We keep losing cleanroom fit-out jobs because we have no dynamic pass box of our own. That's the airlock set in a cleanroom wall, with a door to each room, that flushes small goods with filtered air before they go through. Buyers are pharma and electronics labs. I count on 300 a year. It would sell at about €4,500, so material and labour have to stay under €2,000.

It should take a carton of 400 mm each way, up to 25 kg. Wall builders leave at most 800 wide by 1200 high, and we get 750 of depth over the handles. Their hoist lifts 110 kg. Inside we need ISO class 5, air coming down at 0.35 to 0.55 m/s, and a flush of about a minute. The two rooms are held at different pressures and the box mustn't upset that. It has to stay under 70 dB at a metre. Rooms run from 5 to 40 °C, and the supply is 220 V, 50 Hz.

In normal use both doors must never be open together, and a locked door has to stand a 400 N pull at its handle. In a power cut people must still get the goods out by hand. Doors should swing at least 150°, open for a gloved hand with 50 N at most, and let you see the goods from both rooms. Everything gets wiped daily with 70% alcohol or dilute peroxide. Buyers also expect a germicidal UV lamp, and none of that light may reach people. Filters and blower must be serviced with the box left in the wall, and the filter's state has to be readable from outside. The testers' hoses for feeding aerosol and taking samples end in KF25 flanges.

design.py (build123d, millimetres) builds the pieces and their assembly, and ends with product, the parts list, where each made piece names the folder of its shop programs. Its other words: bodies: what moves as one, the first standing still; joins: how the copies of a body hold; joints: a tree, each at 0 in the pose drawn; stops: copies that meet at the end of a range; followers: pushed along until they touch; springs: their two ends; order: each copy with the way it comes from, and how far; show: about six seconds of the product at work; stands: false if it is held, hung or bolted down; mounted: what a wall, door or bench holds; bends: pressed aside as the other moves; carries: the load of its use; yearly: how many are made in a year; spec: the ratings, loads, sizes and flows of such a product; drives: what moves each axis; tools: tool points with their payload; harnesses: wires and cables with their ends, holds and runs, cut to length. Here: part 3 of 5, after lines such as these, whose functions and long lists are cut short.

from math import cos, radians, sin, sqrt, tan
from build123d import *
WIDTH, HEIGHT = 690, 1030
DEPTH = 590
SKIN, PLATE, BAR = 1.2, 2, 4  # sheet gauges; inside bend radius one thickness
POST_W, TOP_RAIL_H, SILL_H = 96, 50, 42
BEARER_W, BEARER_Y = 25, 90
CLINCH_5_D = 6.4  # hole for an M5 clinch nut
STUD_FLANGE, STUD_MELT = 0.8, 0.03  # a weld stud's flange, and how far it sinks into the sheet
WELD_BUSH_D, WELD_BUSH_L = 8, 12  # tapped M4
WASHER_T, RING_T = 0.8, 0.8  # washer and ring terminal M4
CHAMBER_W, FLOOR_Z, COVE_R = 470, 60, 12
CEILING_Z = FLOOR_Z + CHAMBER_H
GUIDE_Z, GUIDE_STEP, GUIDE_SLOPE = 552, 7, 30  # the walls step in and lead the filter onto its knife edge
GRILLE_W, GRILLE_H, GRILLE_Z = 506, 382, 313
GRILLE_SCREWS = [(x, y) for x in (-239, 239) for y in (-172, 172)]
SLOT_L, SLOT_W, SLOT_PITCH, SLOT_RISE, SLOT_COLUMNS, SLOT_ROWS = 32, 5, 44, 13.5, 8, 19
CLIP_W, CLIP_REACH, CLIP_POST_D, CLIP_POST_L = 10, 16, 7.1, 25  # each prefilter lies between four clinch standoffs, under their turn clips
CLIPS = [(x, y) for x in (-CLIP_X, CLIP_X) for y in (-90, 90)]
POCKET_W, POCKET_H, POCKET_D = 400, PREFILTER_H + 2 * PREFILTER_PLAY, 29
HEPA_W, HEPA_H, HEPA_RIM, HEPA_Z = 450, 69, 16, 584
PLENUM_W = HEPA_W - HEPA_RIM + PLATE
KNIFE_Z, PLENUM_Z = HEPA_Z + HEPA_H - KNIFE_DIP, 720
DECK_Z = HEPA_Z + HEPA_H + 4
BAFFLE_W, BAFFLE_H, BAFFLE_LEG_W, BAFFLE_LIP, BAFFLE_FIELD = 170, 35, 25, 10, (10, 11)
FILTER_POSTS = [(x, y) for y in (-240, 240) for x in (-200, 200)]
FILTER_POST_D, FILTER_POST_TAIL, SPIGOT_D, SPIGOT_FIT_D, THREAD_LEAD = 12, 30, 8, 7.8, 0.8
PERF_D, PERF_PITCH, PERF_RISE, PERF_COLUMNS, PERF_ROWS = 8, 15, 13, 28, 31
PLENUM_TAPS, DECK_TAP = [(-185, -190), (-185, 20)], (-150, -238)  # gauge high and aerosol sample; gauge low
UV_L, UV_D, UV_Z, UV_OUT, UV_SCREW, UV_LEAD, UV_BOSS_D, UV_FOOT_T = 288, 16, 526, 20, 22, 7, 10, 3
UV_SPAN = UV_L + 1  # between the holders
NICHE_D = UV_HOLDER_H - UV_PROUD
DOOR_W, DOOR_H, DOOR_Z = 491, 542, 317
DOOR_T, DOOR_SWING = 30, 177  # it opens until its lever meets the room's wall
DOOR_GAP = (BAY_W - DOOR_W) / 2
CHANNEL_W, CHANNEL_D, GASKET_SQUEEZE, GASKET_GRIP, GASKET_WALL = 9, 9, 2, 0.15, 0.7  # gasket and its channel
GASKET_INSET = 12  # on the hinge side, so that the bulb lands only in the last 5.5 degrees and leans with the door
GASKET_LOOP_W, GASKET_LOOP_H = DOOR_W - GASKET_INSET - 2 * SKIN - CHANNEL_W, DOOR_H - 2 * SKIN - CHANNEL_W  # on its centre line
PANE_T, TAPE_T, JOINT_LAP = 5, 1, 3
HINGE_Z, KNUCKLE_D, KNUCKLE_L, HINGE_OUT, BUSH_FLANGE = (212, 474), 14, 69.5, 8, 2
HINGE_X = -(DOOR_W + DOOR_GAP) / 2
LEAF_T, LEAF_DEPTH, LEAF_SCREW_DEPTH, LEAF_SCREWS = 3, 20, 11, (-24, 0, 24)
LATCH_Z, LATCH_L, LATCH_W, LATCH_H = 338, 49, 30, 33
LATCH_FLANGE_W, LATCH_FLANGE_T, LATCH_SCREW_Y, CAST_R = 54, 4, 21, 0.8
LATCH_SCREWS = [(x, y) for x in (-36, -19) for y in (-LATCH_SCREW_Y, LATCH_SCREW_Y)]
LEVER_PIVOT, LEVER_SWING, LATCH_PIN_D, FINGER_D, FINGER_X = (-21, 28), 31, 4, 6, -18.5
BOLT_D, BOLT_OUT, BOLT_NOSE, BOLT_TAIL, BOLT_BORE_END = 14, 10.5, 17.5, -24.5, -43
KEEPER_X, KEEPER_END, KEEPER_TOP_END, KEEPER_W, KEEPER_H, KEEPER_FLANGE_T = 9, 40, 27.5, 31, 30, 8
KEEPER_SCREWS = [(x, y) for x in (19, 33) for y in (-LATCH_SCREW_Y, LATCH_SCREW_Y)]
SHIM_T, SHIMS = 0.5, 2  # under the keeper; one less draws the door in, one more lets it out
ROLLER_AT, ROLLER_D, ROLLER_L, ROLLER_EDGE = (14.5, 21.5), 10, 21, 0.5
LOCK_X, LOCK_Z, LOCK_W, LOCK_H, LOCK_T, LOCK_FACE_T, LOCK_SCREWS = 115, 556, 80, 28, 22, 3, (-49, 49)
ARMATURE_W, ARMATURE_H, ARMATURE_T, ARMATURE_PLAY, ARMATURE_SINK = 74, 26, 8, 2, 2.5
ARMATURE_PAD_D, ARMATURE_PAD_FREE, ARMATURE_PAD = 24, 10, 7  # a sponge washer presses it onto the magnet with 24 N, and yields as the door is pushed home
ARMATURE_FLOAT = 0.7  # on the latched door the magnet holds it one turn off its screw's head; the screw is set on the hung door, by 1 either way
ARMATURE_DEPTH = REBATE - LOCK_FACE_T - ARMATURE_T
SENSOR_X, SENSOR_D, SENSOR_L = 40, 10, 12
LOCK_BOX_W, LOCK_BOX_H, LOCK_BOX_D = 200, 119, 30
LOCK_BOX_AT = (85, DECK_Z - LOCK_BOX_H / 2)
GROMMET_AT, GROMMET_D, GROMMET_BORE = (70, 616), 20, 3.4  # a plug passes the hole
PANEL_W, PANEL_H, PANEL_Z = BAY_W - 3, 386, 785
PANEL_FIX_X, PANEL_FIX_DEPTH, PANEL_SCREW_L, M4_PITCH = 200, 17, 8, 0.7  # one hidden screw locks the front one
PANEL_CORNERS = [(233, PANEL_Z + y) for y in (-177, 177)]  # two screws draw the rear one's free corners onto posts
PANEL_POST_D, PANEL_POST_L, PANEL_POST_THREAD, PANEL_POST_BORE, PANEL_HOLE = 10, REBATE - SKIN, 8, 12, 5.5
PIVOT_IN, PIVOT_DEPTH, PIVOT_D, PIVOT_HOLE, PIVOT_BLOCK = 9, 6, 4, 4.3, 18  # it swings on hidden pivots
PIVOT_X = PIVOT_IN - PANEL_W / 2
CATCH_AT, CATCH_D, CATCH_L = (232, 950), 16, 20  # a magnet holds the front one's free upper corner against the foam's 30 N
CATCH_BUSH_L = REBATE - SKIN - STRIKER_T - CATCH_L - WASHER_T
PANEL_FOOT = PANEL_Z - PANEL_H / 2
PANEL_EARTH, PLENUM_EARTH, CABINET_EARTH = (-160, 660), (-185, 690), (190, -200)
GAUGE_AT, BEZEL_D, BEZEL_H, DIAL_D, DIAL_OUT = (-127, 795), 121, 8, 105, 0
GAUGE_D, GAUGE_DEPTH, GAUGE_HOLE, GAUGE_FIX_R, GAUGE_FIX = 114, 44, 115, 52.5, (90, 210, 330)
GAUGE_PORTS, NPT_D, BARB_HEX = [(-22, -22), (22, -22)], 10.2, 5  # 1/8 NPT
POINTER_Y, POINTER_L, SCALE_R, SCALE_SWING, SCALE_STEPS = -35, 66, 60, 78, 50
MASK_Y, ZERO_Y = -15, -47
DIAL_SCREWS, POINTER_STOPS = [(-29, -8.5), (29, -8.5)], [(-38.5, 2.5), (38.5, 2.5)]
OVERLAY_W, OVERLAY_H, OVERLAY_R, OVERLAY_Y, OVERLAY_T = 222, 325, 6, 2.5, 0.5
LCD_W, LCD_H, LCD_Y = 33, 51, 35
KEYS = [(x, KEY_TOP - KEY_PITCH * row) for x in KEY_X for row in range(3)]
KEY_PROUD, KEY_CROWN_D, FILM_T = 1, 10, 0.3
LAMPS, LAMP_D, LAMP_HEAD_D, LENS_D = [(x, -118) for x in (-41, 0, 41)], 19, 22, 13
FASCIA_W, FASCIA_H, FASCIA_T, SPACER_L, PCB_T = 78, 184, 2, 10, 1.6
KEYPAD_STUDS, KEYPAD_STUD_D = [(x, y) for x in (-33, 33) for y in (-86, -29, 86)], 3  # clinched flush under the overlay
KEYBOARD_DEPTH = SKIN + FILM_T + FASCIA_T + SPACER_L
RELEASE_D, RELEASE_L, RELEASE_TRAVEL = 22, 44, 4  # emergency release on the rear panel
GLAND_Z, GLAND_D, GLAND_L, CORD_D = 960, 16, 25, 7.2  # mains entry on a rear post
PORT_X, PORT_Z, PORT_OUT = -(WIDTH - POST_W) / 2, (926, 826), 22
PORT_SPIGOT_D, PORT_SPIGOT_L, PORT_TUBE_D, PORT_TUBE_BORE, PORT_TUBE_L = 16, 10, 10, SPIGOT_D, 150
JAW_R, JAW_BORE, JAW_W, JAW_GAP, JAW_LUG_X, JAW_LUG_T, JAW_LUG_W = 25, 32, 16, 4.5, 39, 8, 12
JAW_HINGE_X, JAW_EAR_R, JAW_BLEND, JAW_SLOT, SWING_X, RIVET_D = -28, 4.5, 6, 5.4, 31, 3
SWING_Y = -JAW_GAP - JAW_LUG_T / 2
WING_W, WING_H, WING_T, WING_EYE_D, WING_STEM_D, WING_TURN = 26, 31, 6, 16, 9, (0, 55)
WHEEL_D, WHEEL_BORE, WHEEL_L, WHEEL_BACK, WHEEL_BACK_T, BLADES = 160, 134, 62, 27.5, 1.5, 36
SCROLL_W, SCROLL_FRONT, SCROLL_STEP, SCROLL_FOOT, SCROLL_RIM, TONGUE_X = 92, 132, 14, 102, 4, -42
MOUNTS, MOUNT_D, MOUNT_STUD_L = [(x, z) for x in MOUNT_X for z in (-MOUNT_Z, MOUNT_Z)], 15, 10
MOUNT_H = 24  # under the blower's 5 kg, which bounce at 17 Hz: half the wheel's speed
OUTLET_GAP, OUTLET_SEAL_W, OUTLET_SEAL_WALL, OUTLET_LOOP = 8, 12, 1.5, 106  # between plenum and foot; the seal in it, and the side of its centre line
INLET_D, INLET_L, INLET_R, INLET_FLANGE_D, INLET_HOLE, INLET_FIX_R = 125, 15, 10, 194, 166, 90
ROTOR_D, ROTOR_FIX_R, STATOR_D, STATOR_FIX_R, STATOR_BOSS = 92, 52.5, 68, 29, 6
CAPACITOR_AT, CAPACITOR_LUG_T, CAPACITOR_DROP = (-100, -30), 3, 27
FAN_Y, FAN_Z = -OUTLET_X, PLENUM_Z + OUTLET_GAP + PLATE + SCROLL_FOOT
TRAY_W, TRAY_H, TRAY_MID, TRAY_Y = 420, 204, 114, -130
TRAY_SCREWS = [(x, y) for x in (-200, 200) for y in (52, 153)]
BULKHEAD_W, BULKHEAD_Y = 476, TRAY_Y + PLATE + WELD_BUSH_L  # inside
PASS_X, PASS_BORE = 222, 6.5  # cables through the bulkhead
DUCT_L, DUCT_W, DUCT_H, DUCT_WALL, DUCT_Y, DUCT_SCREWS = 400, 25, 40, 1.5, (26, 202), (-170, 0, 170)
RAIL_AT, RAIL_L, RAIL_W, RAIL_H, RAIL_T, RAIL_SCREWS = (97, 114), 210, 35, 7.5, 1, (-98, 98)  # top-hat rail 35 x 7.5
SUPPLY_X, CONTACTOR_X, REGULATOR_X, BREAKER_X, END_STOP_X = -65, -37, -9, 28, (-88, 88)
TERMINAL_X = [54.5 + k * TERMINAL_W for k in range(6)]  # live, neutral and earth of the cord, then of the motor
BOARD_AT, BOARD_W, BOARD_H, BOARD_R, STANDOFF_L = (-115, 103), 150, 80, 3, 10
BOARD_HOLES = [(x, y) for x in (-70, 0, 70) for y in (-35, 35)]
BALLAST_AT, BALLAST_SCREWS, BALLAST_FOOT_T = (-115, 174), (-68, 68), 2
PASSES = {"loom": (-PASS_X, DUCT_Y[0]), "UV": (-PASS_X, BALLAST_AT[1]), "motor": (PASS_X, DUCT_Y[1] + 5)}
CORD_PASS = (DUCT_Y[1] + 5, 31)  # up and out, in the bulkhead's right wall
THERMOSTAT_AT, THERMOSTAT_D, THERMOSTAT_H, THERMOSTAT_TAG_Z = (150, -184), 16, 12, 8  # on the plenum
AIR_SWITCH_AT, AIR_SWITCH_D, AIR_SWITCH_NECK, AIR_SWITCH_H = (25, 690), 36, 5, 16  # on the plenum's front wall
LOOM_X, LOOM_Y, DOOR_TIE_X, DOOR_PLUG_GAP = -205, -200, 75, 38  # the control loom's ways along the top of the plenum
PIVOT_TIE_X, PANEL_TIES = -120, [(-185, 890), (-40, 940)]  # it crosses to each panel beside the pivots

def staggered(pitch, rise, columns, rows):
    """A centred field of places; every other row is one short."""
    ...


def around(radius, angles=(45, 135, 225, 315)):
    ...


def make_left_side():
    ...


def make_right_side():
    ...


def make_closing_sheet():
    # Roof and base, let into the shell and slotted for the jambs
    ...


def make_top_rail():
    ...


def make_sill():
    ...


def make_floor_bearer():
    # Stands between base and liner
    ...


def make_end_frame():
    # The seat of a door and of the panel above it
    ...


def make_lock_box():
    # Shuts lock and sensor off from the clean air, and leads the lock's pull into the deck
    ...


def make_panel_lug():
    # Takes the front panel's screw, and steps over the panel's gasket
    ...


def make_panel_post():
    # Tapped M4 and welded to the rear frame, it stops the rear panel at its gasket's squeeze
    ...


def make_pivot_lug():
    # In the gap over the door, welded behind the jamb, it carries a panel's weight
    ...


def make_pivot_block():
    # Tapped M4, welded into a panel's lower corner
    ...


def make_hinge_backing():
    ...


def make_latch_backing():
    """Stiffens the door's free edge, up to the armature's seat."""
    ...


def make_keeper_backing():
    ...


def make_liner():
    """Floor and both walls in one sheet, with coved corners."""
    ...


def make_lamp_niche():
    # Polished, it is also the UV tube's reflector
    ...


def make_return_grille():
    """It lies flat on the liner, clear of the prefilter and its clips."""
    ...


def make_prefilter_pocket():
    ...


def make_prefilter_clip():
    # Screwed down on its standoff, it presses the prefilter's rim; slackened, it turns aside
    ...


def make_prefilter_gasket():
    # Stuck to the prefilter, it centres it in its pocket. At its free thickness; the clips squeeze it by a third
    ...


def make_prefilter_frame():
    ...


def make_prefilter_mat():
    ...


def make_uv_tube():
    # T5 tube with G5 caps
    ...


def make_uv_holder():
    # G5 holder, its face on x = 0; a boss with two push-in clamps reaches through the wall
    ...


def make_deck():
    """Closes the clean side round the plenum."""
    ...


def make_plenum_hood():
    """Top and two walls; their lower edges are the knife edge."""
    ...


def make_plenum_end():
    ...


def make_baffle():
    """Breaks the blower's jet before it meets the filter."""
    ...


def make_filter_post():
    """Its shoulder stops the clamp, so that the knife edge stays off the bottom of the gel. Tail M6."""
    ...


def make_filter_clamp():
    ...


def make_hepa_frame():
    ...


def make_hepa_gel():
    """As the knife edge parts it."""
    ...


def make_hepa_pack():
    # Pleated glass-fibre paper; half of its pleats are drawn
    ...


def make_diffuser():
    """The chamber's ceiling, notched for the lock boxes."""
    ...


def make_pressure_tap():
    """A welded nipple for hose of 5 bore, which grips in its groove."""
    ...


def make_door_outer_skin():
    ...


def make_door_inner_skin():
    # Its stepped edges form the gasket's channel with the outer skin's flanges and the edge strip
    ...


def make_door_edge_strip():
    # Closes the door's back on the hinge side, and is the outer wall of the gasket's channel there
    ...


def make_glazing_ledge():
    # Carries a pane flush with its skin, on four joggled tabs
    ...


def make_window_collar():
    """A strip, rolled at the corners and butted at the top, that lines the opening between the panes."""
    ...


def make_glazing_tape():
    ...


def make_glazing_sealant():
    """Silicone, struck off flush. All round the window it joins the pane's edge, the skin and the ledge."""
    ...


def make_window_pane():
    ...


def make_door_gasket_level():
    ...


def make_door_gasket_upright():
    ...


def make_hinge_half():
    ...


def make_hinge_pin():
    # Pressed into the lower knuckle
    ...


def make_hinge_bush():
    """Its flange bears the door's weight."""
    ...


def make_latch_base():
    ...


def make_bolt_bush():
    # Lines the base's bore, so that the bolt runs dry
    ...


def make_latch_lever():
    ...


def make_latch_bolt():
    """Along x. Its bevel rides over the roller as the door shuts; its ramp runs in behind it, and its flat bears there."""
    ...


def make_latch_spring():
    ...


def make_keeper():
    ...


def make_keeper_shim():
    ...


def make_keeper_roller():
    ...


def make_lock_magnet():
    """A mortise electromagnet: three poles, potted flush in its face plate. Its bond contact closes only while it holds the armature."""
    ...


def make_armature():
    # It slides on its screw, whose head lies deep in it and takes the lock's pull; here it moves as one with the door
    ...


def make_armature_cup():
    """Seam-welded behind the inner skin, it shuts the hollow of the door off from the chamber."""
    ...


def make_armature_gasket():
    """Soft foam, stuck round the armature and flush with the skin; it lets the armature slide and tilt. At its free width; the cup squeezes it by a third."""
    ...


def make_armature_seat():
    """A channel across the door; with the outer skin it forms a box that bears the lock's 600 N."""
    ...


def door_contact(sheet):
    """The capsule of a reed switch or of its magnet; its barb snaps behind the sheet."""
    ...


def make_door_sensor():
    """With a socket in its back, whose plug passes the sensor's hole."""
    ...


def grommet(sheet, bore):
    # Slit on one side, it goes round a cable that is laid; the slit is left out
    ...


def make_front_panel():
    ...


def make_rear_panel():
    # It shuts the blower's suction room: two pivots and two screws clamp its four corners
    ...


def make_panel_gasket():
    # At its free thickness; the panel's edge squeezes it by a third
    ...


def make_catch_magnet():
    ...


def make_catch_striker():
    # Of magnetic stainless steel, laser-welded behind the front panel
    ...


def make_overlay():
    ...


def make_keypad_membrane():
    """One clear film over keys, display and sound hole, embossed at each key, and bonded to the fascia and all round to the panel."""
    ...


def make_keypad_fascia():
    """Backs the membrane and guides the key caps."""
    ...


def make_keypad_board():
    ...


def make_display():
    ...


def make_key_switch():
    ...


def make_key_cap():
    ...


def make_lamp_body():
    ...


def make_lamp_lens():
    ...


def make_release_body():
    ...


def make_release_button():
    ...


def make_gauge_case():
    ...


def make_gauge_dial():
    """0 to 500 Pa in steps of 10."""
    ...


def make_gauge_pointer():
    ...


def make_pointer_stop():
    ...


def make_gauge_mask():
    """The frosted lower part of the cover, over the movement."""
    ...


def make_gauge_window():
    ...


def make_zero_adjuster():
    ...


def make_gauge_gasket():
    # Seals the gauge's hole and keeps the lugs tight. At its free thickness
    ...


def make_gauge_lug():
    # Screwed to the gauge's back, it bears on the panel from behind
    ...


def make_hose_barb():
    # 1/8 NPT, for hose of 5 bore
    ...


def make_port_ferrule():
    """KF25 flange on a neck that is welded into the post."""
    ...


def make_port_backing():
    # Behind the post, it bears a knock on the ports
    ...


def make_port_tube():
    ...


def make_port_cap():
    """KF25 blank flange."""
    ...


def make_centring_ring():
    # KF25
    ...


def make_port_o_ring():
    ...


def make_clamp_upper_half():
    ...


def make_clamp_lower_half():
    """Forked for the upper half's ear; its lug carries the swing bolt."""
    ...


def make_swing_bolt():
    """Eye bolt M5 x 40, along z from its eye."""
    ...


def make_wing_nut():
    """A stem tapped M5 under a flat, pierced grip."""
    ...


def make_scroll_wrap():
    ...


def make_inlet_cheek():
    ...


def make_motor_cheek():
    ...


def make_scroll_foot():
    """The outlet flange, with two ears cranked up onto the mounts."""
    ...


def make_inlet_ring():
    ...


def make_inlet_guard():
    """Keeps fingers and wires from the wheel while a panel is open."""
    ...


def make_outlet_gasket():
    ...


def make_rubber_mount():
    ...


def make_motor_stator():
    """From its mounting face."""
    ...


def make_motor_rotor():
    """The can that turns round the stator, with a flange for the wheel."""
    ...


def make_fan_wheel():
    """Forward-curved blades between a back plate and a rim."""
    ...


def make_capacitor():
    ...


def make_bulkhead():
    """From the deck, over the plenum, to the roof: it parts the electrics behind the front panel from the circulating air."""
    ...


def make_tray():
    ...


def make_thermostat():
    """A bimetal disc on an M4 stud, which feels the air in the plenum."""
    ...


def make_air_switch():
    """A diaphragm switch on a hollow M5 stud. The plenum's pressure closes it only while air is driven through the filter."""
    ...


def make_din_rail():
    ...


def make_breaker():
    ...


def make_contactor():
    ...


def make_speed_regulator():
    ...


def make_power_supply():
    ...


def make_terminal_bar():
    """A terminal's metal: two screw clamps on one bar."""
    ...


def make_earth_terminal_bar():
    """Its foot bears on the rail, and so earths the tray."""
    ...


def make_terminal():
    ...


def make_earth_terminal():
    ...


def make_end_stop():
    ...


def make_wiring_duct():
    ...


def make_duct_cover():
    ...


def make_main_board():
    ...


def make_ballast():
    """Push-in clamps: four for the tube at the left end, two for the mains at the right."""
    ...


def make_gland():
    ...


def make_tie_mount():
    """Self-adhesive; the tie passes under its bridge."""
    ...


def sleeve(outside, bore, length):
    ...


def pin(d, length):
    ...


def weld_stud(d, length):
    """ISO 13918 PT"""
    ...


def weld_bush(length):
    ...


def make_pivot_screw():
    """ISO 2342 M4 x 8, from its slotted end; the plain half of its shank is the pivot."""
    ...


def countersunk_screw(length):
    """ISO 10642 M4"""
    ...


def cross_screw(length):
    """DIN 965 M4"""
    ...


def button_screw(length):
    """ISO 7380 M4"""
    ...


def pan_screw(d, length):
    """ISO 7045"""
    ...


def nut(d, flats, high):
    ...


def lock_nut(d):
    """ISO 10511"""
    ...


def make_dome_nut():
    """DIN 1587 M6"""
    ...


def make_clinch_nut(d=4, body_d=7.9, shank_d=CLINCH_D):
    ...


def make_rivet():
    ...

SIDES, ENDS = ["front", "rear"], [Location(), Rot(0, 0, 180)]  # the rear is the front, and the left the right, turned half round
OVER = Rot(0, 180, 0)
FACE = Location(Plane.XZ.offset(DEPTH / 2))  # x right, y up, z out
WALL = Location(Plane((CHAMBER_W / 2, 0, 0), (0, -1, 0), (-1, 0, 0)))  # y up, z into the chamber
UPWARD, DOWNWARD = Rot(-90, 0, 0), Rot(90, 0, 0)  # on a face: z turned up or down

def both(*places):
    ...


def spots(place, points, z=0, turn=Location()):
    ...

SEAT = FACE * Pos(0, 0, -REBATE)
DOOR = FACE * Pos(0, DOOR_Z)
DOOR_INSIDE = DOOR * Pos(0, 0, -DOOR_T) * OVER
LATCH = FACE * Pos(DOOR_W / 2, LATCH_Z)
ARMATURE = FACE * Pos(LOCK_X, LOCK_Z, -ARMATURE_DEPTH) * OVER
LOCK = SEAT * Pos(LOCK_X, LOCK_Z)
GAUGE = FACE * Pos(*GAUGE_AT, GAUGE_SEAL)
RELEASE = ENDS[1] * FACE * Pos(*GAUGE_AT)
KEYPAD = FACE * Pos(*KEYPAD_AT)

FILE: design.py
GLAND = ENDS[1] * FACE * Pos(PORT_X, GLAND_Z)
GRILLE = WALL * Pos(0, GRILLE_Z)
POCKET = GRILLE * Pos(0, 0, -SKIN - POCKET_D)
PREFILTER_FACE = POCKET * Pos(0, 0, CLIP_POST_L)
UV = ENDS[1] * WALL * Pos(0, UV_Z, -NICHE_D)
PIVOT = FACE * Pos(PIVOT_X, PANEL_FOOT, -PIVOT_DEPTH) * DOWNWARD
PANEL_BACK = FACE * Pos(0, 0, -SKIN)
FAN = Pos(0, FAN_Y, FAN_Z) * Location(Plane.YZ)
FAN_FOOT = Pos(0, FAN_Y, PLENUM_Z) * Rot(0, 0, 90)
TRAY = Pos(0, TRAY_Y, PLENUM_Z) * Location(Plane.XZ)
RAIL = TRAY * Pos(*RAIL_AT, RAIL_H)
BOARD = TRAY * Pos(*BOARD_AT)
BALLAST = TRAY * Pos(*BALLAST_AT)
CHEEK, INLET = (FAN * Pos(0, 0, side * (SCROLL_W / 2 + PLATE)) for side in (1, -1))
PLENUM_TOP, PLENUM_FRONT = Pos(0, 0, PLENUM_Z), Location(Plane.XZ.offset(PLENUM_W / 2))
THERMOSTAT = PLENUM_TOP * Pos(*THERMOSTAT_AT)
AIR_SWITCH = PLENUM_FRONT * Pos(*AIR_SWITCH_AT)
BULKHEAD = TRAY * Pos(0, 0, TRAY_Y - BULKHEAD_Y)

grille_slots = staggered(SLOT_PITCH, SLOT_RISE, SLOT_COLUMNS, SLOT_ROWS)
diffuser_holes = staggered(PERF_PITCH, PERF_RISE, PERF_COLUMNS, PERF_ROWS)
hinges = [Pos(HINGE_X, -DEPTH / 2 - HINGE_OUT, z) for z in HINGE_Z]
frame_halves = [hinge * Pos(0, 0, -BUSH_FLANGE / 2) for hinge in hinges]
door_halves = [hinge * OVER * Pos(0, 0, -BUSH_FLANGE / 2) for hinge in hinges]
FLAG = Pos(-DOOR_GAP / 2, HINGE_OUT + LEAF_SCREW_DEPTH, -KNUCKLE_L / 2) * Location(Plane.YZ)  # where a hinge half lies on its sheet
ports = [FACE * Pos(PORT_X, z, PORT_OUT) for z in PORT_Z]
uv_holders = [UV * end * Pos(UV_SPAN / 2, 0) for end in ENDS]
gauge_lugs = [GAUGE * Rot(0, 0, a) * Pos(GAUGE_FIX_R, 0, -GAUGE_DEPTH) for a in GAUGE_FIX]
earth_studs = [*both(PANEL_BACK * Pos(*PANEL_EARTH) * OVER), PLENUM_TOP * Pos(*CABINET_EARTH), *both(PLENUM_FRONT * Pos(*PLENUM_EARTH))]
pressure_taps = [*spots(PLENUM_TOP, PLENUM_TAPS), Pos(*DECK_TAP, DECK_Z + PLATE), FACE * Pos(PORT_X, PORT_Z[1], -PORT_TUBE_L) * OVER]
terminals = [RAIL * Pos(x, 0) for x in TERMINAL_X[:2] + TERMINAL_X[3:5]]
earth_terminals = [RAIL * Pos(x, 0) for x in TERMINAL_X[2::3]]
passes = {**{name: BULKHEAD * Pos(*at, -SKIN / 2) for name, at in PASSES.items()}, "cord": TRAY * Pos((BULKHEAD_W + SKIN) / 2, *CORD_PASS) * Rot(0, -90, 0)}
duct_screws = [(x, y) for y in DUCT_Y for x in DUCT_SCREWS]
rail_screws = [(RAIL_AT[0] + x, RAIL_AT[1]) for x in RAIL_SCREWS]
ballast_screws = [(BALLAST_AT[0] + x, BALLAST_AT[1]) for x in BALLAST_SCREWS]
lock_screws = [(x, 0) for x in LOCK_SCREWS]
panel_screw = FACE * Pos(PANEL_FIX_X, PANEL_FOOT, -PANEL_FIX_DEPTH) * DOWNWARD
rear_screws = spots(ENDS[1] * FACE, PANEL_CORNERS, WASHER_T)

# Each tie mount, with the sheet that it is stuck to. Its wires run along its x.
ACROSS, TRAY_BACK, LINER_BACK = Rot(0, 0, 90), TRAY * Pos(0, 0, -PLATE), UV * Pos(0, 0, NICHE_D + GUIDE_STEP - SKIN)
ties = {
    **{f"{side} frame": (f"End frame-{k + 1}", end * SEAT * Pos(GROMMET_AT[0] - 15, GROMMET_AT[1] + 33) * ACROSS) for k, (side, end) in enumerate(zip(SIDES, ENDS))},
    **{f"{side} door": ("Plenum hood-1", end * PLENUM_TOP * Pos(DOOR_TIE_X, LOOM_Y)) for side, end in zip(SIDES, ENDS)},
    "front fork": ("Plenum hood-1", PLENUM_TOP * Pos(DOOR_TIE_X - 2 * DOOR_PLUG_GAP, LOOM_Y)),
    "rear fork": ("Plenum hood-1", ENDS[1] * PLENUM_TOP * Pos(DOOR_TIE_X + 2 * DOOR_PLUG_GAP, LOOM_Y)),
    "loom 1": ("Plenum hood-1", PLENUM_TOP * Pos(LOOM_X, -50) * ACROSS),
    "loom 2": ("Plenum hood-1", PLENUM_TOP * Pos(LOOM_X, 130) * ACROSS),
    **{f"{side} pivot": ("Plenum hood-1", end * PLENUM_TOP * Pos(PIVOT_TIE_X, LOOM_Y)) for side, end in zip(SIDES, ENDS)},
    **{f"{side} panel {n + 1}": (f"{side.title()} panel-1", end * PANEL_BACK * Pos(*at) * OVER * turn)
       for side, end in zip(SIDES, ENDS) for n, (at, turn) in enumerate(zip(PANEL_TIES, (ACROSS, Location())))},
    "UV 1": ("Liner-1", LINER_BACK * Pos(0, 80) * OVER * ACROSS),
    "UV 2": ("Plenum end-2", Rot(0, 0, -90) * PLENUM_FRONT * Pos(0, PLENUM_Z - 15) * ACROSS),
    "motor 1": ("Motor cheek-1", CHEEK * Pos(-105, 10)),
    **{f"cord {k + 1}": ("Right side-1", WALL * Pos(-y, GLAND_Z, (CHAMBER_W - WIDTH) / 2 + SKIN)) for k, y in enumerate((150, -30))},
}


def gasket_places(turns, across):
    return both(*[DOOR_INSIDE * Pos(-GASKET_INSET / 2, 0) * Rot(0, 0, a) * Pos(0, across / 2, -CHANNEL_D) for a in turns])


def flag_screws(halves):
    return both(*[half * FLAG * Pos(0, s, LEAF_T) for half in halves for s in LEAF_SCREWS])


def copies(piece, places):
    return [place * piece for place in places]


if __name__ == "__main__":
    clinch_nut, hinge_half, hinge_backing, closing_sheet = make_clinch_nut(), make_hinge_half(), make_hinge_backing(), make_closing_sheet()
    lens, rivet = make_lamp_lens(), make_rivet()
    sunk_10, button_8, pan_6, pan_8 = countersunk_screw(10), button_screw(8), pan_screw(4, 6), pan_screw(4, 8)
    nut_4, washer_4, stud_4, latch_pin = lock_nut(4), sleeve(9, 4.3, WASHER_T), weld_stud(4, 10), pin(LATCH_PIN_D, LATCH_W)
    assembly = Compound(children=[
        Pos(0, 0, 0) * OVER * closing_sheet,  # Base-1
        Pos(0, 0, HEIGHT) * closing_sheet,  # Roof-1
        Pos(-WIDTH / 2, 0, 0) * make_left_side(),  # Left side-1
        ENDS[1] * Pos(-WIDTH / 2, 0, 0) * make_right_side(),  # Right side-1
        *copies(make_top_rail(), both(FACE * Pos(0, HEIGHT - TOP_RAIL_H))),  # Top rail
        *copies(make_sill(), both(FACE * Pos(0, SILL_H))),  # Sill
        *copies(make_floor_bearer(), both(Pos(0, -BEARER_Y, FLOOR_Z / 2) * Location(Plane.XZ))),  # Floor bearer
        *copies(make_end_frame(), both(SEAT)),  # End frame
        *copies(make_lock_box(), both(SEAT * Pos(*LOCK_BOX_AT, -PLATE - LOCK_BOX_D) * OVER)),  # Lock box
        FACE * Pos(PANEL_FIX_X, PANEL_FOOT + SKIN) * make_panel_lug(),  # Panel lug-1
        panel_screw * Pos(0, 0, -SKIN - PLATE) * OVER * clinch_nut,  # Lug nut-1
        *copies(make_panel_post(), spots(ENDS[1] * PANEL_BACK, PANEL_CORNERS)),  # Panel post
        *copies(weld_stud(PIVOT_D, 8), both(PIVOT * Pos(0, 0, PANEL_FOOT + TOP_RAIL_H - HEIGHT))),  # Panel pin
        *copies(make_pivot_lug(), both(PIVOT * Pos(0, 0, WASHER_T))),  # Pivot lug
        SEAT * Pos(*CATCH_AT) * weld_bush(CATCH_BUSH_L),  # Catch bush-1
        SEAT * Pos(*CATCH_AT, CATCH_BUSH_L) * washer_4,  # Catch washer-1
        SEAT * Pos(*CATCH_AT, CATCH_BUSH_L + WASHER_T) * make_catch_magnet(),  # Catch magnet-1
        *copies(hinge_backing, both(*[half * FLAG * Pos(0, 0, -SKIN) for half in frame_halves])),  # Jamb backing
        *copies(make_keeper_backing(), both(LATCH * Pos(0, 0, -SKIN))),  # Keeper backing

        Pos(0, 0, FLOOR_Z) * make_liner(),  # Liner-1
        *copies(make_prefilter_pocket(), both(POCKET * OVER)),  # Prefilter pocket
        *copies(make_prefilter_gasket(), both(POCKET * Pos(0, 0, SKIN))),  # Prefilter gasket
        *copies(make_prefilter_frame(), both(PREFILTER_FACE)),  # Prefilter frame
        *copies(make_prefilter_mat(), both(PREFILTER_FACE)),  # Prefilter mat
        *copies(sleeve(CLIP_POST_D, 4, CLIP_POST_L), both(*spots(POCKET, CLIPS))),  # Clip standoff
        *copies(make_prefilter_clip(), both(*[PREFILTER_FACE * Pos(x, y) * ENDS[x > 0] for x, y in CLIPS])),  # Prefilter clip
        *copies(button_8, both(*spots(PREFILTER_FACE, CLIPS, PLATE))),  # Clip screw
        *copies(make_return_grille(), both(GRILLE)),  # Return grille
        *copies(clinch_nut, both(*spots(GRILLE, GRILLE_SCREWS, -SKIN, OVER))),  # Grille nut
        *copies(button_8, both(*spots(GRILLE, GRILLE_SCREWS, SKIN))),  # Grille screw
        UV * Pos(0, 0, -SKIN) * OVER * make_lamp_niche(),  # Lamp niche-1
        *copies(make_uv_holder(), uv_holders),  # UV holder
        *copies(clinch_nut, [holder * Pos(UV_SCREW, 0, -SKIN) * OVER for holder in uv_holders]),  # Holder nut
        *copies(button_8, [holder * Pos(UV_SCREW, 0, UV_FOOT_T) for holder in uv_holders]),  # Holder screw
        UV * Pos(0, 0, UV_OUT) * make_uv_tube(),  # UV tube-1

        Pos(0, 0, DECK_Z) * make_deck(),  # Deck-1
        Pos(0, 0, PLENUM_Z) * make_plenum_hood(),  # Plenum hood-1
        *copies(make_plenum_end(), both(Pos(PLENUM_W / 2, 0, PLENUM_Z) * Location(Plane.YZ))),  # Plenum end
        Pos(0, 0, PLENUM_Z - PLATE - BAFFLE_H) * OVER * make_baffle(),  # Baffle-1
        *copies(make_pressure_tap(), pressure_taps),  # Pressure tap
        *copies(make_filter_post(), spots(Location(), FILTER_POSTS, DECK_Z)),  # Filter post
        Pos(0, 0, HEPA_Z) * make_hepa_frame(),  # HEPA frame-1
        Pos(0, 0, HEPA_Z + HEPA_H) * make_hepa_gel(),  # HEPA gel-1
        Pos(0, 0, HEPA_Z) * make_hepa_pack(),  # HEPA pack-1
        *copies(make_filter_clamp(), [Pos(x, y, HEPA_Z) * ENDS[y > 0] for x, y in FILTER_POSTS]),  # Filter clamp
        *copies(lock_nut(6), spots(Location(), FILTER_POSTS, HEPA_Z - BAR, OVER)),  # Filter nut
        *copies(nut(6, 10, 5.2), spots(Location(), FILTER_POSTS, CEILING_Z + SKIN)),  # Levelling nut
        Pos(0, 0, CEILING_Z) * make_diffuser(),  # Diffuser-1
        *copies(make_dome_nut(), spots(Location(), FILTER_POSTS, CEILING_Z, OVER)),  # Dome nut

        *copies(make_door_outer_skin(), both(DOOR)),  # Door outer skin
        *copies(make_door_inner_skin(), both(DOOR * Pos(0, 0, -DOOR_T))),  # Door inner skin
        *copies(make_door_edge_strip(), both(DOOR * Pos(SKIN - DOOR_W / 2, 0, -DOOR_T))),  # Door edge strip
        *copies(make_glazing_ledge(), both(*[side * Pos(0, 0, -PANE_T - TAPE_T) for side in (DOOR, DOOR_INSIDE)])),  # Glazing ledge
        *copies(make_window_collar(), both(DOOR * Pos(0, 0, -DOOR_T / 2))),  # Window collar

        *copies(make_glazing_tape(), both(*[side * Pos(0, 0, -PANE_T) for side in (DOOR, DOOR_INSIDE)])),  # Glazing tape
        *copies(make_window_pane(), both(DOOR, DOOR_INSIDE)),  # Window pane
        *copies(make_glazing_sealant(), both(DOOR, DOOR_INSIDE)),  # Glazing sealant
        *copies(make_door_gasket_level(), gasket_places((0, 180), GASKET_LOOP_H)),  # Door gasket level
        *copies(make_door_gasket_upright(), gasket_places((90, 270), GASKET_LOOP_W)),  # Door gasket upright
        *copies(hinge_backing, both(*[half * FLAG * Pos(0, 0, -SKIN) for half in door_halves])),  # Door backing
        *copies(hinge_half, both(*frame_halves)),  # Frame hinge half
        *copies(hinge_half, both(*door_halves)),  # Door hinge half
        *copies(make_hinge_pin(), both(*frame_halves)),  # Hinge pin
        *copies(make_hinge_bush(), both(*frame_halves)),  # Hinge bush
        *copies(sunk_10, flag_screws(frame_halves)),  # Jamb screw
        *copies(sunk_10, flag_screws(door_halves)),  # Door screw

        *copies(make_latch_backing(), both(LATCH * Pos(0, 0, -SKIN))),  # Latch backing
        *copies(make_latch_base(), both(LATCH)),  # Latch base
        *copies(make_latch_lever(), both(LATCH)),  # Latch lever
        *copies(latch_pin, both(LATCH * Pos(LEVER_PIVOT[0], LATCH_W / 2, LEVER_PIVOT[1]) * DOWNWARD)),  # Lever pin
        *copies(make_bolt_bush(), both(LATCH * Pos(0, 0, BOLT_OUT))),  # Bolt bush
        *copies(make_latch_bolt(), both(LATCH * Pos(0, 0, BOLT_OUT))),  # Latch bolt
        *copies(make_latch_spring(), both(LATCH * Pos(BOLT_BORE_END, 0, BOLT_OUT) * Rot(0, 90, 0))),  # Latch spring
        *copies(cross_screw(10), both(*spots(LATCH, LATCH_SCREWS, LATCH_FLANGE_T))),  # Latch screw
        *copies(make_keeper(), both(LATCH)),  # Keeper
        *copies(make_keeper_shim(), both(*[LATCH * Pos(0, 0, n * SHIM_T) for n in range(SHIMS)])),  # Keeper shim
        *copies(make_keeper_roller(), both(LATCH * Pos(ROLLER_AT[0], 0, ROLLER_AT[1]) * UPWARD)),  # Keeper roller
        *copies(latch_pin, both(LATCH * Pos(ROLLER_AT[0], LATCH_W / 2, ROLLER_AT[1]) * DOWNWARD)),  # Roller pin
        *copies(cross_screw(16), both(*spots(LATCH, KEEPER_SCREWS, KEEPER_FLANGE_T))),  # Keeper screw

        *copies(make_lock_magnet(), both(LOCK)),  # Lock magnet
        *copies(clinch_nut, both(*spots(LOCK, lock_screws, -PLATE, OVER))),  # Lock nut
        *copies(sunk_10, both(*spots(LOCK, lock_screws, LOCK_FACE_T))),  # Lock screw
        *copies(make_armature(), both(ARMATURE)),  # Armature
        *copies(sleeve(ARMATURE_PAD_D, 4, ARMATURE_PAD_FREE), both(ARMATURE * Pos(0, 0, -ARMATURE_PAD))),  # Armature washer
        *copies(make_armature_gasket(), both(ARMATURE * Pos(0, 0, DOOR_T - ARMATURE_DEPTH))),  # Armature gasket
        *copies(make_armature_cup(), both(ARMATURE * Pos(0, 0, -ARMATURE_PAD - SKIN) * OVER)),  # Armature cup
        *copies(make_armature_seat(), both(ARMATURE * Pos(LOCK_X, 0, -ARMATURE_PAD - SKIN))),  # Armature seat
        *copies(clinch_nut, both(ARMATURE * Pos(0, 0, -ARMATURE_PAD - SKIN - PLATE) * OVER)),  # Armature nut
        *copies(countersunk_screw(20), both(ARMATURE * Pos(0, 0, ARMATURE_T - ARMATURE_SINK + ARMATURE_FLOAT))),  # Armature screw with locking patch
        *copies(make_door_sensor(), both(SEAT * Pos(SENSOR_X, LOCK_Z))),  # Door sensor
        *copies(door_contact(SKIN), both(FACE * Pos(SENSOR_X, LOCK_Z, -DOOR_T) * OVER)),  # Sensor magnet
        *copies(grommet(PLATE, GROMMET_BORE), both(SEAT * Pos(*GROMMET_AT, -PLATE / 2))),  # Grommet

        FACE * Pos(0, PANEL_Z) * make_front_panel(),  # Front panel-1
        ENDS[1] * FACE * Pos(0, PANEL_Z) * make_rear_panel(),  # Rear panel-1
        *copies(make_panel_gasket(), both(SEAT * Pos(0, PANEL_Z))),  # Panel gasket
        *copies(button_screw(PANEL_SCREW_L), [panel_screw, *rear_screws]),  # Panel screw
        *copies(washer_4, spots(ENDS[1] * FACE, PANEL_CORNERS)),  # Panel washer
        *copies(make_pivot_block(), both(PIVOT * Pos(0, 0, -SKIN))),  # Pivot block
        *copies(sleeve(9, 4.3, WASHER_T), both(PIVOT)),  # Pivot washer
        *copies(make_pivot_screw(), both(PIVOT * Pos(0, 0, WASHER_T + PLATE))),  # Pivot screw with thread lock
        PANEL_BACK * Pos(*CATCH_AT) * make_catch_striker(),  # Catch striker-1
        *copies(stud_4, earth_studs),  # Earth stud
        *copies(washer_4, [stud * Pos(0, 0, STUD_FLANGE + RING_T) for stud in earth_studs]),  # Earth washer
        *copies(nut_4, [stud * Pos(0, 0, STUD_FLANGE + RING_T + WASHER_T) for stud in earth_studs]),  # Earth nut
        *copies(make_overlay(), both(KEYPAD)),  # Overlay
        *copies(make_keypad_membrane(), both(KEYPAD * Pos(0, 0, -SKIN - FILM_T))),  # Keypad membrane
        *copies(make_keypad_fascia(), both(KEYPAD * Pos(0, 0, -SKIN - FILM_T))),  # Keypad fascia
        *copies(pin(KEYPAD_STUD_D, 20), both(*spots(KEYPAD, KEYPAD_STUDS, 0, OVER))),  # Keypad stud
        *copies(sleeve(7, 3.2, SPACER_L), both(*spots(KEYPAD, KEYPAD_STUDS, -KEYBOARD_DEPTH))),  # Keypad spacer
        *copies(make_keypad_board(), both(KEYPAD * Pos(0, 0, -KEYBOARD_DEPTH - PCB_T))),  # Keypad board
        *copies(lock_nut(3), both(*spots(KEYPAD, KEYPAD_STUDS, -KEYBOARD_DEPTH - PCB_T, OVER))),  # Keypad nut
        *copies(make_display(), both(KEYPAD * Pos(0, LCD_Y, -KEYBOARD_DEPTH))),  # Display
        *copies(make_key_switch(), both(*spots(KEYPAD, KEYS, -KEYBOARD_DEPTH))),  # Key switch
        *copies(make_key_cap(), both(*spots(KEYPAD, KEYS, -KEYBOARD_DEPTH))),  # Key cap
        *copies(make_lamp_body(), both(*spots(KEYPAD, LAMPS, OVERLAY_T))),  # Lamp body
        *copies(lens, both(*spots(KEYPAD, LAMPS[::2], OVERLAY_T))),  # Red lens
        *copies(lens, both(*spots(KEYPAD, LAMPS[1:2], OVERLAY_T))),  # Green lens
        *copies(nut(LAMP_D, 22, 3), both(*spots(KEYPAD, LAMPS, -SKIN, OVER))),  # Lamp nut
        RELEASE * make_release_body(),  # Release switch-1
        RELEASE * make_release_button(),  # Release button-1
        RELEASE * Pos(0, 0, -SKIN) * OVER * nut(RELEASE_D, 27, 5),  # Release nut-1

        GAUGE * make_gauge_case(),  # Gauge case-1
        FACE * Pos(*GAUGE_AT) * make_gauge_gasket(),  # Gauge gasket-1
        GAUGE * Pos(0, 0, DIAL_OUT) * make_gauge_dial(),  # Gauge dial-1
        GAUGE * Pos(0, POINTER_Y, DIAL_OUT + 2) * Rot(0, 0, SCALE_SWING / 2) * make_gauge_pointer(),  # Gauge pointer-1
        *copies(make_pointer_stop(), spots(GAUGE, POINTER_STOPS, DIAL_OUT, Rot(0, 0, -20))),  # Pointer stop
        GAUGE * Pos(0, 0, BEZEL_H - 2) * make_gauge_mask(),  # Gauge mask-1
        GAUGE * Pos(0, 0, BEZEL_H) * make_gauge_window(),  # Gauge window-1
        GAUGE * Pos(0, ZERO_Y, BEZEL_H) * make_zero_adjuster(),  # Zero adjuster-1
        *copies(make_gauge_lug(), gauge_lugs),  # Gauge lug
        *copies(pan_8, [lug * Pos(0, 0, -PLATE) * OVER for lug in gauge_lugs]),  # Gauge screw
        *copies(make_hose_barb(), spots(GAUGE, GAUGE_PORTS, -GAUGE_DEPTH, OVER)),  # Hose barb

        FACE * Pos(PORT_X, sum(PORT_Z) / 2, -SKIN) * make_port_backing(),  # Port backing-1
        *copies(make_port_ferrule(), ports),  # Port ferrule
        *copies(make_port_tube(), [port * Pos(0, 0, -PORT_OUT - PORT_TUBE_L) for port in ports]),  # Port tube
        *copies(make_centring_ring(), ports),  # Centring ring
        *copies(make_port_o_ring(), ports),  # Port O-ring
        *copies(make_port_cap(), ports),  # Port cap
        *copies(make_clamp_lower_half(), ports),  # Clamp lower half
        *copies(make_clamp_upper_half(), ports),  # Clamp upper half
        *copies(rivet, [port * Pos(JAW_HINGE_X, 0, JAW_LUG_W / 2) for port in ports]),  # Clamp rivet
        *copies(rivet, [port * Pos(SWING_X, SWING_Y, JAW_LUG_W / 2) for port in ports]),  # Swing rivet
        *copies(make_swing_bolt(), [port * Pos(SWING_X, SWING_Y) * UPWARD for port in ports]),  # Swing bolt
        *copies(make_wing_nut(), [port * Pos(SWING_X, JAW_GAP + JAW_LUG_T) * UPWARD * Rot(0, 0, a) for port, a in zip(ports, WING_TURN)]),  # Wing nut

        FAN * make_scroll_wrap(),  # Scroll wrap-1
        FAN * Pos(0, 0, -SCROLL_W / 2) * make_inlet_cheek(),  # Inlet cheek-1
        FAN * Pos(0, 0, SCROLL_W / 2) * make_motor_cheek(),  # Motor cheek-1
        FAN_FOOT * make_scroll_foot(),  # Scroll foot-1
        *copies(clinch_nut, [*spots(INLET, around(INLET_FIX_R), PLATE), CHEEK * Pos(*CAPACITOR_AT, -PLATE) * OVER]),  # Cheek nut
        INLET * make_inlet_ring(),  # Inlet ring-1
        INLET * Pos(0, 0, -SKIN) * make_inlet_guard(),  # Inlet guard-1
        *copies(pan_8, spots(INLET, around(INLET_FIX_R), -SKIN - PLATE, OVER)),  # Inlet screw with thread lock
        FAN * Pos(0, 0, SCROLL_W / 2) * make_motor_stator(),  # Fan motor stator-1
        FAN * Pos(0, 0, SCROLL_W / 2) * make_motor_rotor(),  # Fan motor rotor-1
        *copies(pan_8, spots(CHEEK, around(STATOR_FIX_R))),  # Motor screw with thread lock
        FAN * Pos(0, 0, WHEEL_BACK) * make_fan_wheel(),  # Fan wheel-1
        *copies(pan_6, spots(FAN, around(ROTOR_FIX_R), WHEEL_BACK - WHEEL_BACK_T, OVER)),  # Wheel screw with thread lock
        CHEEK * Pos(*CAPACITOR_AT) * make_capacitor(),  # Capacitor-1
        CHEEK * Pos(*CAPACITOR_AT, CAPACITOR_LUG_T) * pan_8,  # Capacitor screw with thread lock-1
        *copies(make_outlet_gasket(), [PLENUM_TOP * Rot(0, 0, a) * Pos(0, OUTLET_LOOP / 2) for a in range(0, 360, 90)]),  # Outlet gasket
        *copies(make_rubber_mount(), spots(FAN_FOOT, MOUNTS)),  # Rubber mount
        *copies(clinch_nut, spots(FAN_FOOT, MOUNTS, -PLATE, OVER)),  # Mount nut
        *copies(nut_4, spots(FAN_FOOT, MOUNTS, MOUNT_H + PLATE)),  # Blower nut

        Pos(0, 0, DECK_Z + PLATE) * make_bulkhead(),  # Bulkhead-1
        *copies(grommet(SKIN, PASS_BORE), passes.values()),  # Bulkhead grommet
        *copies(weld_bush(WELD_BUSH_L), spots(BULKHEAD, TRAY_SCREWS)),  # Tray bush
        THERMOSTAT * make_thermostat(),  # Thermostat-1
        THERMOSTAT * Pos(0, 0, -PLATE) * OVER * clinch_nut,  # Thermostat nut-1
        AIR_SWITCH * make_air_switch(),  # Air pressure switch-1
        AIR_SWITCH * Pos(0, 0, -PLATE) * OVER * make_clinch_nut(5, 8.7, CLINCH_5_D),  # Plenum nut-1
        TRAY * make_tray(),  # Tray-1
        *copies(clinch_nut, spots(TRAY_BACK, duct_screws + rail_screws + ballast_screws, 0, OVER)),  # Tray clinch nut
        *copies(pan_8, spots(TRAY, TRAY_SCREWS)),  # Tray screw
        TRAY * Pos(*RAIL_AT) * make_din_rail(),  # DIN rail-1
        *copies(pan_6, spots(TRAY, rail_screws, RAIL_T)),  # Rail screw
        RAIL * Pos(SUPPLY_X, 0) * make_power_supply(),  # Power supply-1
        RAIL * Pos(REGULATOR_X, 0) * make_speed_regulator(),  # Speed regulator-1
        RAIL * Pos(CONTACTOR_X, 0) * make_contactor(),  # Contactor-1
        RAIL * Pos(BREAKER_X, 0) * make_breaker(),  # Breaker-1
        *copies(make_terminal(), terminals),  # Terminal
        *copies(make_terminal_bar(), terminals),  # Terminal bar
        *copies(make_earth_terminal(), earth_terminals),  # Earth terminal
        *copies(make_earth_terminal_bar(), earth_terminals),  # Earth terminal bar
        *copies(make_end_stop(), [RAIL * Pos(x, 0) for x in END_STOP_X]),  # Rail end stop
        *copies(make_wiring_duct(), [TRAY * Pos(0, y) for y in DUCT_Y]),  # Wiring duct
        *copies(pan_6, spots(TRAY, duct_screws, DUCT_WALL)),  # Duct screw
        *copies(make_duct_cover(), [TRAY * Pos(0, y, DUCT_H) for y in DUCT_Y]),  # Duct cover
        *copies(sleeve(4.2, 3, STANDOFF_L), spots(BOARD, BOARD_HOLES, -PLATE)),  # Standoff
        BOARD * Pos(0, 0, STANDOFF_L - PLATE) * make_main_board(),  # Main board-1
        *copies(pan_screw(3, 6), spots(BOARD, BOARD_HOLES, STANDOFF_L - PLATE + PCB_T)),  # Board screw
        BALLAST * make_ballast(),  # UV ballast-1
        *copies(pan_8, spots(TRAY, ballast_screws, BALLAST_FOOT_T)),  # Ballast screw
        GLAND * make_gland(),  # Mains gland-1
        GLAND * Pos(0, 0, -SKIN) * OVER * nut(GLAND_D, 22, 5),  # Gland nut-1
        *copies(make_tie_mount(), [place for _, place in ties.values()]),  # Tie mount
    ])


# ---------------------------------------------------------------- product
STAINLESS, BRUSHED, POLISHED = "stainless steel 304", "brushed stainless steel", "polished stainless steel"
HARD_STAINLESS = "stainless steel 17-4PH"  # a clinch part is harder than its sheet


def made(material, finish, *names, folder=None, **more):
    return {name: {"folder": folder or name.lower().replace(" ", "_"), "material": material, "finish": finish, **more} for name in names}


def standard(size, *names, material=STAINLESS, finish="stainless steel"):
    return {name: {"bought": size, "finish": finish, "material": material} for name in names}


def unit(description, finish, material, grams, *threads):
    return {"bought": description, "finish": finish, "material": material, "grams": grams, **({"threads": list(threads)} if threads else {})}


def thread(d, pitch, start, end, at=(0, 0), male=False):
    return {"male": male, "d": d, "pitch": pitch, "from": [*at, start], "to": [*at, end]}


def tapped(places, start, end):
    return [thread(4, 0.7, start, end, at) for at in places]


def lot(name, count, k=0):
    """The k-th lot of so many copies."""
    return [f"{name}-{k * count + n + 1}" for n in range(count)]


def point(place, x=0, y=0, z=0):
    return [round(v, 3) for v in (place * Pos(x, y, z)).position]


def way(place, x=0, y=0, z=0):
    return [round(v, 3) for v in (place * Pos(x, y, z)).position - place.position]


def put(what, side=None, travel=60):
    step = {"put": [what] if isinstance(what, str) else what}
    return {**step, "from": side, "travel": travel} if side else step


def lead(what, *moves, **more):
    return {**put(what), "path": list(moves), **more}


def mounts(*names):
    return [f"Tie mount-{list(ties).index(name) + 1}" for name in names]


def mounts_on(sheet):
    return mounts(*[name for name in ties if ties[name][0] == sheet])


def joined(how, base, *others):
    return [[other, base, how] for other in others]


def spliced(level, upright):
    """The four mitres of a gasket, vulcanised with silicone in a hot jig."""
    return [[a, b, "glue"] for a in level for b in upright]


# All that lies in the air loop is bought for 70 C.
MOTOR = "external-rotor capacitor motor 220 V 240 W 2100 rpm, with ball bearings and thermal cut-out"
HEPA = "HEPA filter H14 450 x 450 x 69 with gel seal, 150 Pa at 385 m3/h"
PREFILTER = "panel prefilter G4 370 x 280 x 20"
MANOMETER = "differential pressure gauge 0-500 Pa, flush, 1/8 NPT"
MAGLOCK = "mortise electromagnetic lock 12 V 2 W 600 N, nickel-plated, with bond sensor contact"
CONTACT = "recessed reed door sensor 12 V with JST PH socket"
LAMP = "metal indicator lamp 19 mm, LED 12 V 0.2 W, IP65 with its panel seal"
KEY = "tactile switch 12 x 12, 12 V 50 mA, with round cap"
CLAMP = "hinged clamp KF25 with swing bolt and wing nut"
TERMINAL, EARTH_TERMINAL = "rail terminal block 2.5 mm2 24 A", "rail earth terminal block 2.5 mm2"
STOP = "emergency release push button 22 mm, latching, two normally closed contacts 24 V 3 A with a common blade, IP65 with its panel seal"

pieces = {
    **made(STAINLESS, BRUSHED, "Base", "Roof", folder="closing_sheet"),
    **made(STAINLESS, BRUSHED, "Left side", "Right side", "Top rail", "Sill", "Floor bearer", "End frame", "Lock box", "Panel lug", "Front panel", "Rear panel"),
    **made(STAINLESS, BRUSHED, "Bulkhead", "Pivot lug", "Armature cup", "Door edge strip", "Keeper shim", "Prefilter clip"),
    **made(STAINLESS, BRUSHED, "Panel post", threads=tapped([(0, 0)], 0, -PANEL_POST_THREAD)),
    **made("stainless steel 430", BRUSHED, "Catch striker"),
    **made(STAINLESS, BRUSHED, "Pivot block", threads=tapped([(0, 0)], 0, -BAR)),
    **made(STAINLESS, BRUSHED, "Prefilter pocket", "Deck", "Plenum hood", "Plenum end", "Baffle", "Filter clamp", "Pressure tap", "Gauge lug"),
    **made(STAINLESS, BRUSHED, "Door outer skin", "Glazing ledge", "Armature seat", "Port backing", "Port ferrule", "Port tube", "Port cap", "Centring ring"),
    **made(STAINLESS, POLISHED, "Liner", "Lamp niche", "Return grille", "Diffuser", "Door inner skin", "Window collar"),
    **made(STAINLESS, POLISHED, "Latch base", "Latch lever", "Keeper", "Hinge pin"),
    **made(STAINLESS, POLISHED, "Frame hinge half", "Door hinge half", folder="hinge_half"),
    **made(STAINLESS, BRUSHED, "Jamb backing", "Door backing", folder="hinge_backing", threads=tapped([(0, y) for y in LEAF_SCREWS], 0, -BAR)),
    **made(STAINLESS, BRUSHED, "Latch backing", threads=tapped(LATCH_SCREWS, 0, -BAR)),
    **made(STAINLESS, BRUSHED, "Keeper backing", threads=tapped(KEEPER_SCREWS, 0, -BAR)),
    **made(STAINLESS, BRUSHED, "Filter post", threads=[thread(6, 1, HEPA_Z - DECK_Z - 2, HEPA_Z - DECK_Z - FILTER_POST_TAIL, male=True)]),
    **made("stainless steel 420", POLISHED, "Latch bolt", "Keeper roller"),
    **made(STAINLESS, "stainless steel", "Latch spring"),
    **made("acetal (POM)", "white plastic", "Hinge bush", "Bolt bush"),
    **made("silicone", "black rubber", "Glazing sealant"),
    **made("silicone", "dark grey rubber", "Door gasket level", "Door gasket upright"),
    **made("foam", "black rubber", "Panel gasket", "Outlet gasket", "Armature gasket", "Prefilter gasket", "Gauge gasket"),
    **made("foam", "black rubber", "Glazing tape"),  # acrylic foam with adhesive on both faces
    **made("PET", "#e4e5ec plastic", "Overlay"),  # it bears the daily wipe with alcohol, as does the membrane
    **made("PET", "clear", "Keypad membrane", flexible=True),
    **made("PET", "#4d5d78 plastic", "Keypad fascia"),
    **made("FR4", "green plastic", "Keypad board", "Main board"),
    **made("steel DC01", "zinc steel", "Scroll wrap", "Scroll foot", "Inlet ring", "Inlet guard", "Inlet cheek", "Motor cheek"),
    **made("galvanised steel DX51D", "zinc steel", "Tray"),

    **standard("CLINCH M4", "Lug nut", "Grille nut", "Holder nut", "Lock nut", "Armature nut", "Mount nut", "Thermostat nut", material=HARD_STAINLESS),
    **standard("CLINCH M5", "Plenum nut", material=HARD_STAINLESS),
    **standard("CLINCH M4", "Cheek nut", "Tray clinch nut", material="steel", finish="zinc steel"),
    **standard("ISO7380 M4x8", "Grille screw", "Holder screw", "Panel screw", "Clip screw"),
    **standard("ISO10642 M4x10", "Jamb screw", "Door screw", "Lock screw"),
    **standard("ISO10642 M4x20", "Armature screw with locking patch"),  # nylon, DIN 267-28: it can be turned at any time, and stays where it is set
    **standard("ISO7045 M4x8", "Gauge screw", "Inlet screw with thread lock", "Motor screw with thread lock", "Capacitor screw with thread lock", "Ballast screw", "Tray screw"),
    **standard("ISO7045 M4x6", "Wheel screw with thread lock", "Rail screw", "Duct screw"),
    **standard("ISO7045 M3x6", "Board screw"),
    **standard("ISO4032 M6", "Levelling nut"),
    **standard("ISO10511 M6", "Filter nut"),
    **standard("ISO10511 M4", "Earth nut", "Blower nut"),
    **standard("ISO10511 M3", "Keypad nut"),
    **standard("DIN1587 M6", "Dome nut"),
    **standard("ISO7089 M4", "Earth washer", "Catch washer"),
    **standard("RIVET 3x12", "Clamp rivet", "Swing rivet"),
    **standard("NYLON M4", "Pivot washer", "Panel washer", material="PA6", finish="black plastic"),
    **standard("STUD M3x20", "Keypad stud", material=HARD_STAINLESS),
    **standard("STANDOFF M3x10", "Standoff"),
    **standard("STANDOFF M4x25", "Clip standoff", material=HARD_STAINLESS),
    "Port O-ring": {"bought": "ORING 28x5", "material": "silicone", "finish": "white rubber"},
    "Mains gland": {"bought": "GLAND M16", "finish": "grey plastic"},
    "Latch screw": unit("countersunk screw DIN 965 M4 x 10, cross recess", "stainless steel", STAINLESS, 1.1, thread(4, 0.7, -2.2, -10, male=True)),
    "Keeper screw": unit("countersunk screw DIN 965 M4 x 16, cross recess", "stainless steel", STAINLESS, 1.6, thread(4, 0.7, -2.2, -16, male=True)),
    "Pivot screw with thread lock": unit("slotted headless screw with shank ISO 2342 M4 x 8", "stainless steel", STAINLESS, 0.6, thread(4, 0.7, -4, -8, male=True)),
    "Panel pin": unit("plain weld pin ISO 13918 UT 4 x 8", "stainless steel", STAINLESS, 0.9),
    "Tray bush": unit("tapped weld stud 8 x 12, M4", "stainless steel", STAINLESS, 4, thread(4, 0.7, WELD_BUSH_L, 3)),
    "Catch bush": unit("tapped weld stud 8 x 10, M4", "stainless steel", STAINLESS, 3.4, thread(4, 0.7, CATCH_BUSH_L, 3)),
    "Catch magnet": unit("neodymium pot magnet 16 x 20 with stud M4, 125 N", "chrome", "steel", 30, thread(4, 0.7, 0, -6, male=True)),
    **dict.fromkeys(("Lever pin", "Roller pin"), unit("coiled spring pin ISO 8750 4 x 30", "stainless steel", "stainless spring steel 301", 2)),
    "Gland nut": unit("gland lock nut M16 x 1.5", "grey plastic", "PA6", 2, thread(GLAND_D, 1.5, 0, 5)),
    **dict.fromkeys(("Clamp lower half", "Clamp upper half"), unit(CLAMP, POLISHED, STAINLESS, 38)),
    "Swing bolt": unit(CLAMP, POLISHED, STAINLESS, 8, thread(5, 0.8, 16, 40, male=True)),
    "Wing nut": unit(CLAMP, POLISHED, STAINLESS, 18, thread(5, 0.8, 0, 13)),
    "Earth stud": unit("weld stud ISO 13918 PT M4 x 10", "stainless steel", STAINLESS, 1, thread(4, 0.7, 0, 10, male=True)),
    "Keypad spacer": unit("nylon spacer 7 x 3.2 x 10", "white plastic", "PA6", 0.2),
    "Armature washer": unit("closed-cell silicone sponge washer 24 x 4 x 10, 55 kPa at 30%", "black rubber", "foam", 2),
    "Grommet": unit("slit sealing grommet for a 20 mm hole and a 3.5 mm cable", "black rubber", "rubber EPDM", 3),
    "Bulkhead grommet": unit("slit sealing grommet for a 20 mm hole and a 7 mm cable", "black rubber", "rubber EPDM", 2),
    "Rubber mount": unit("rubber bobbin mount 15 x 25, 40 Shore A, 13 N/mm, two studs M4 x 10", "black rubber", "steel", 10,  # rubber between steel ends; the lower stud gets thread lock
                         thread(4, 0.7, 0, -MOUNT_STUD_L, male=True), thread(4, 0.7, MOUNT_H, MOUNT_H + MOUNT_STUD_L, male=True)),
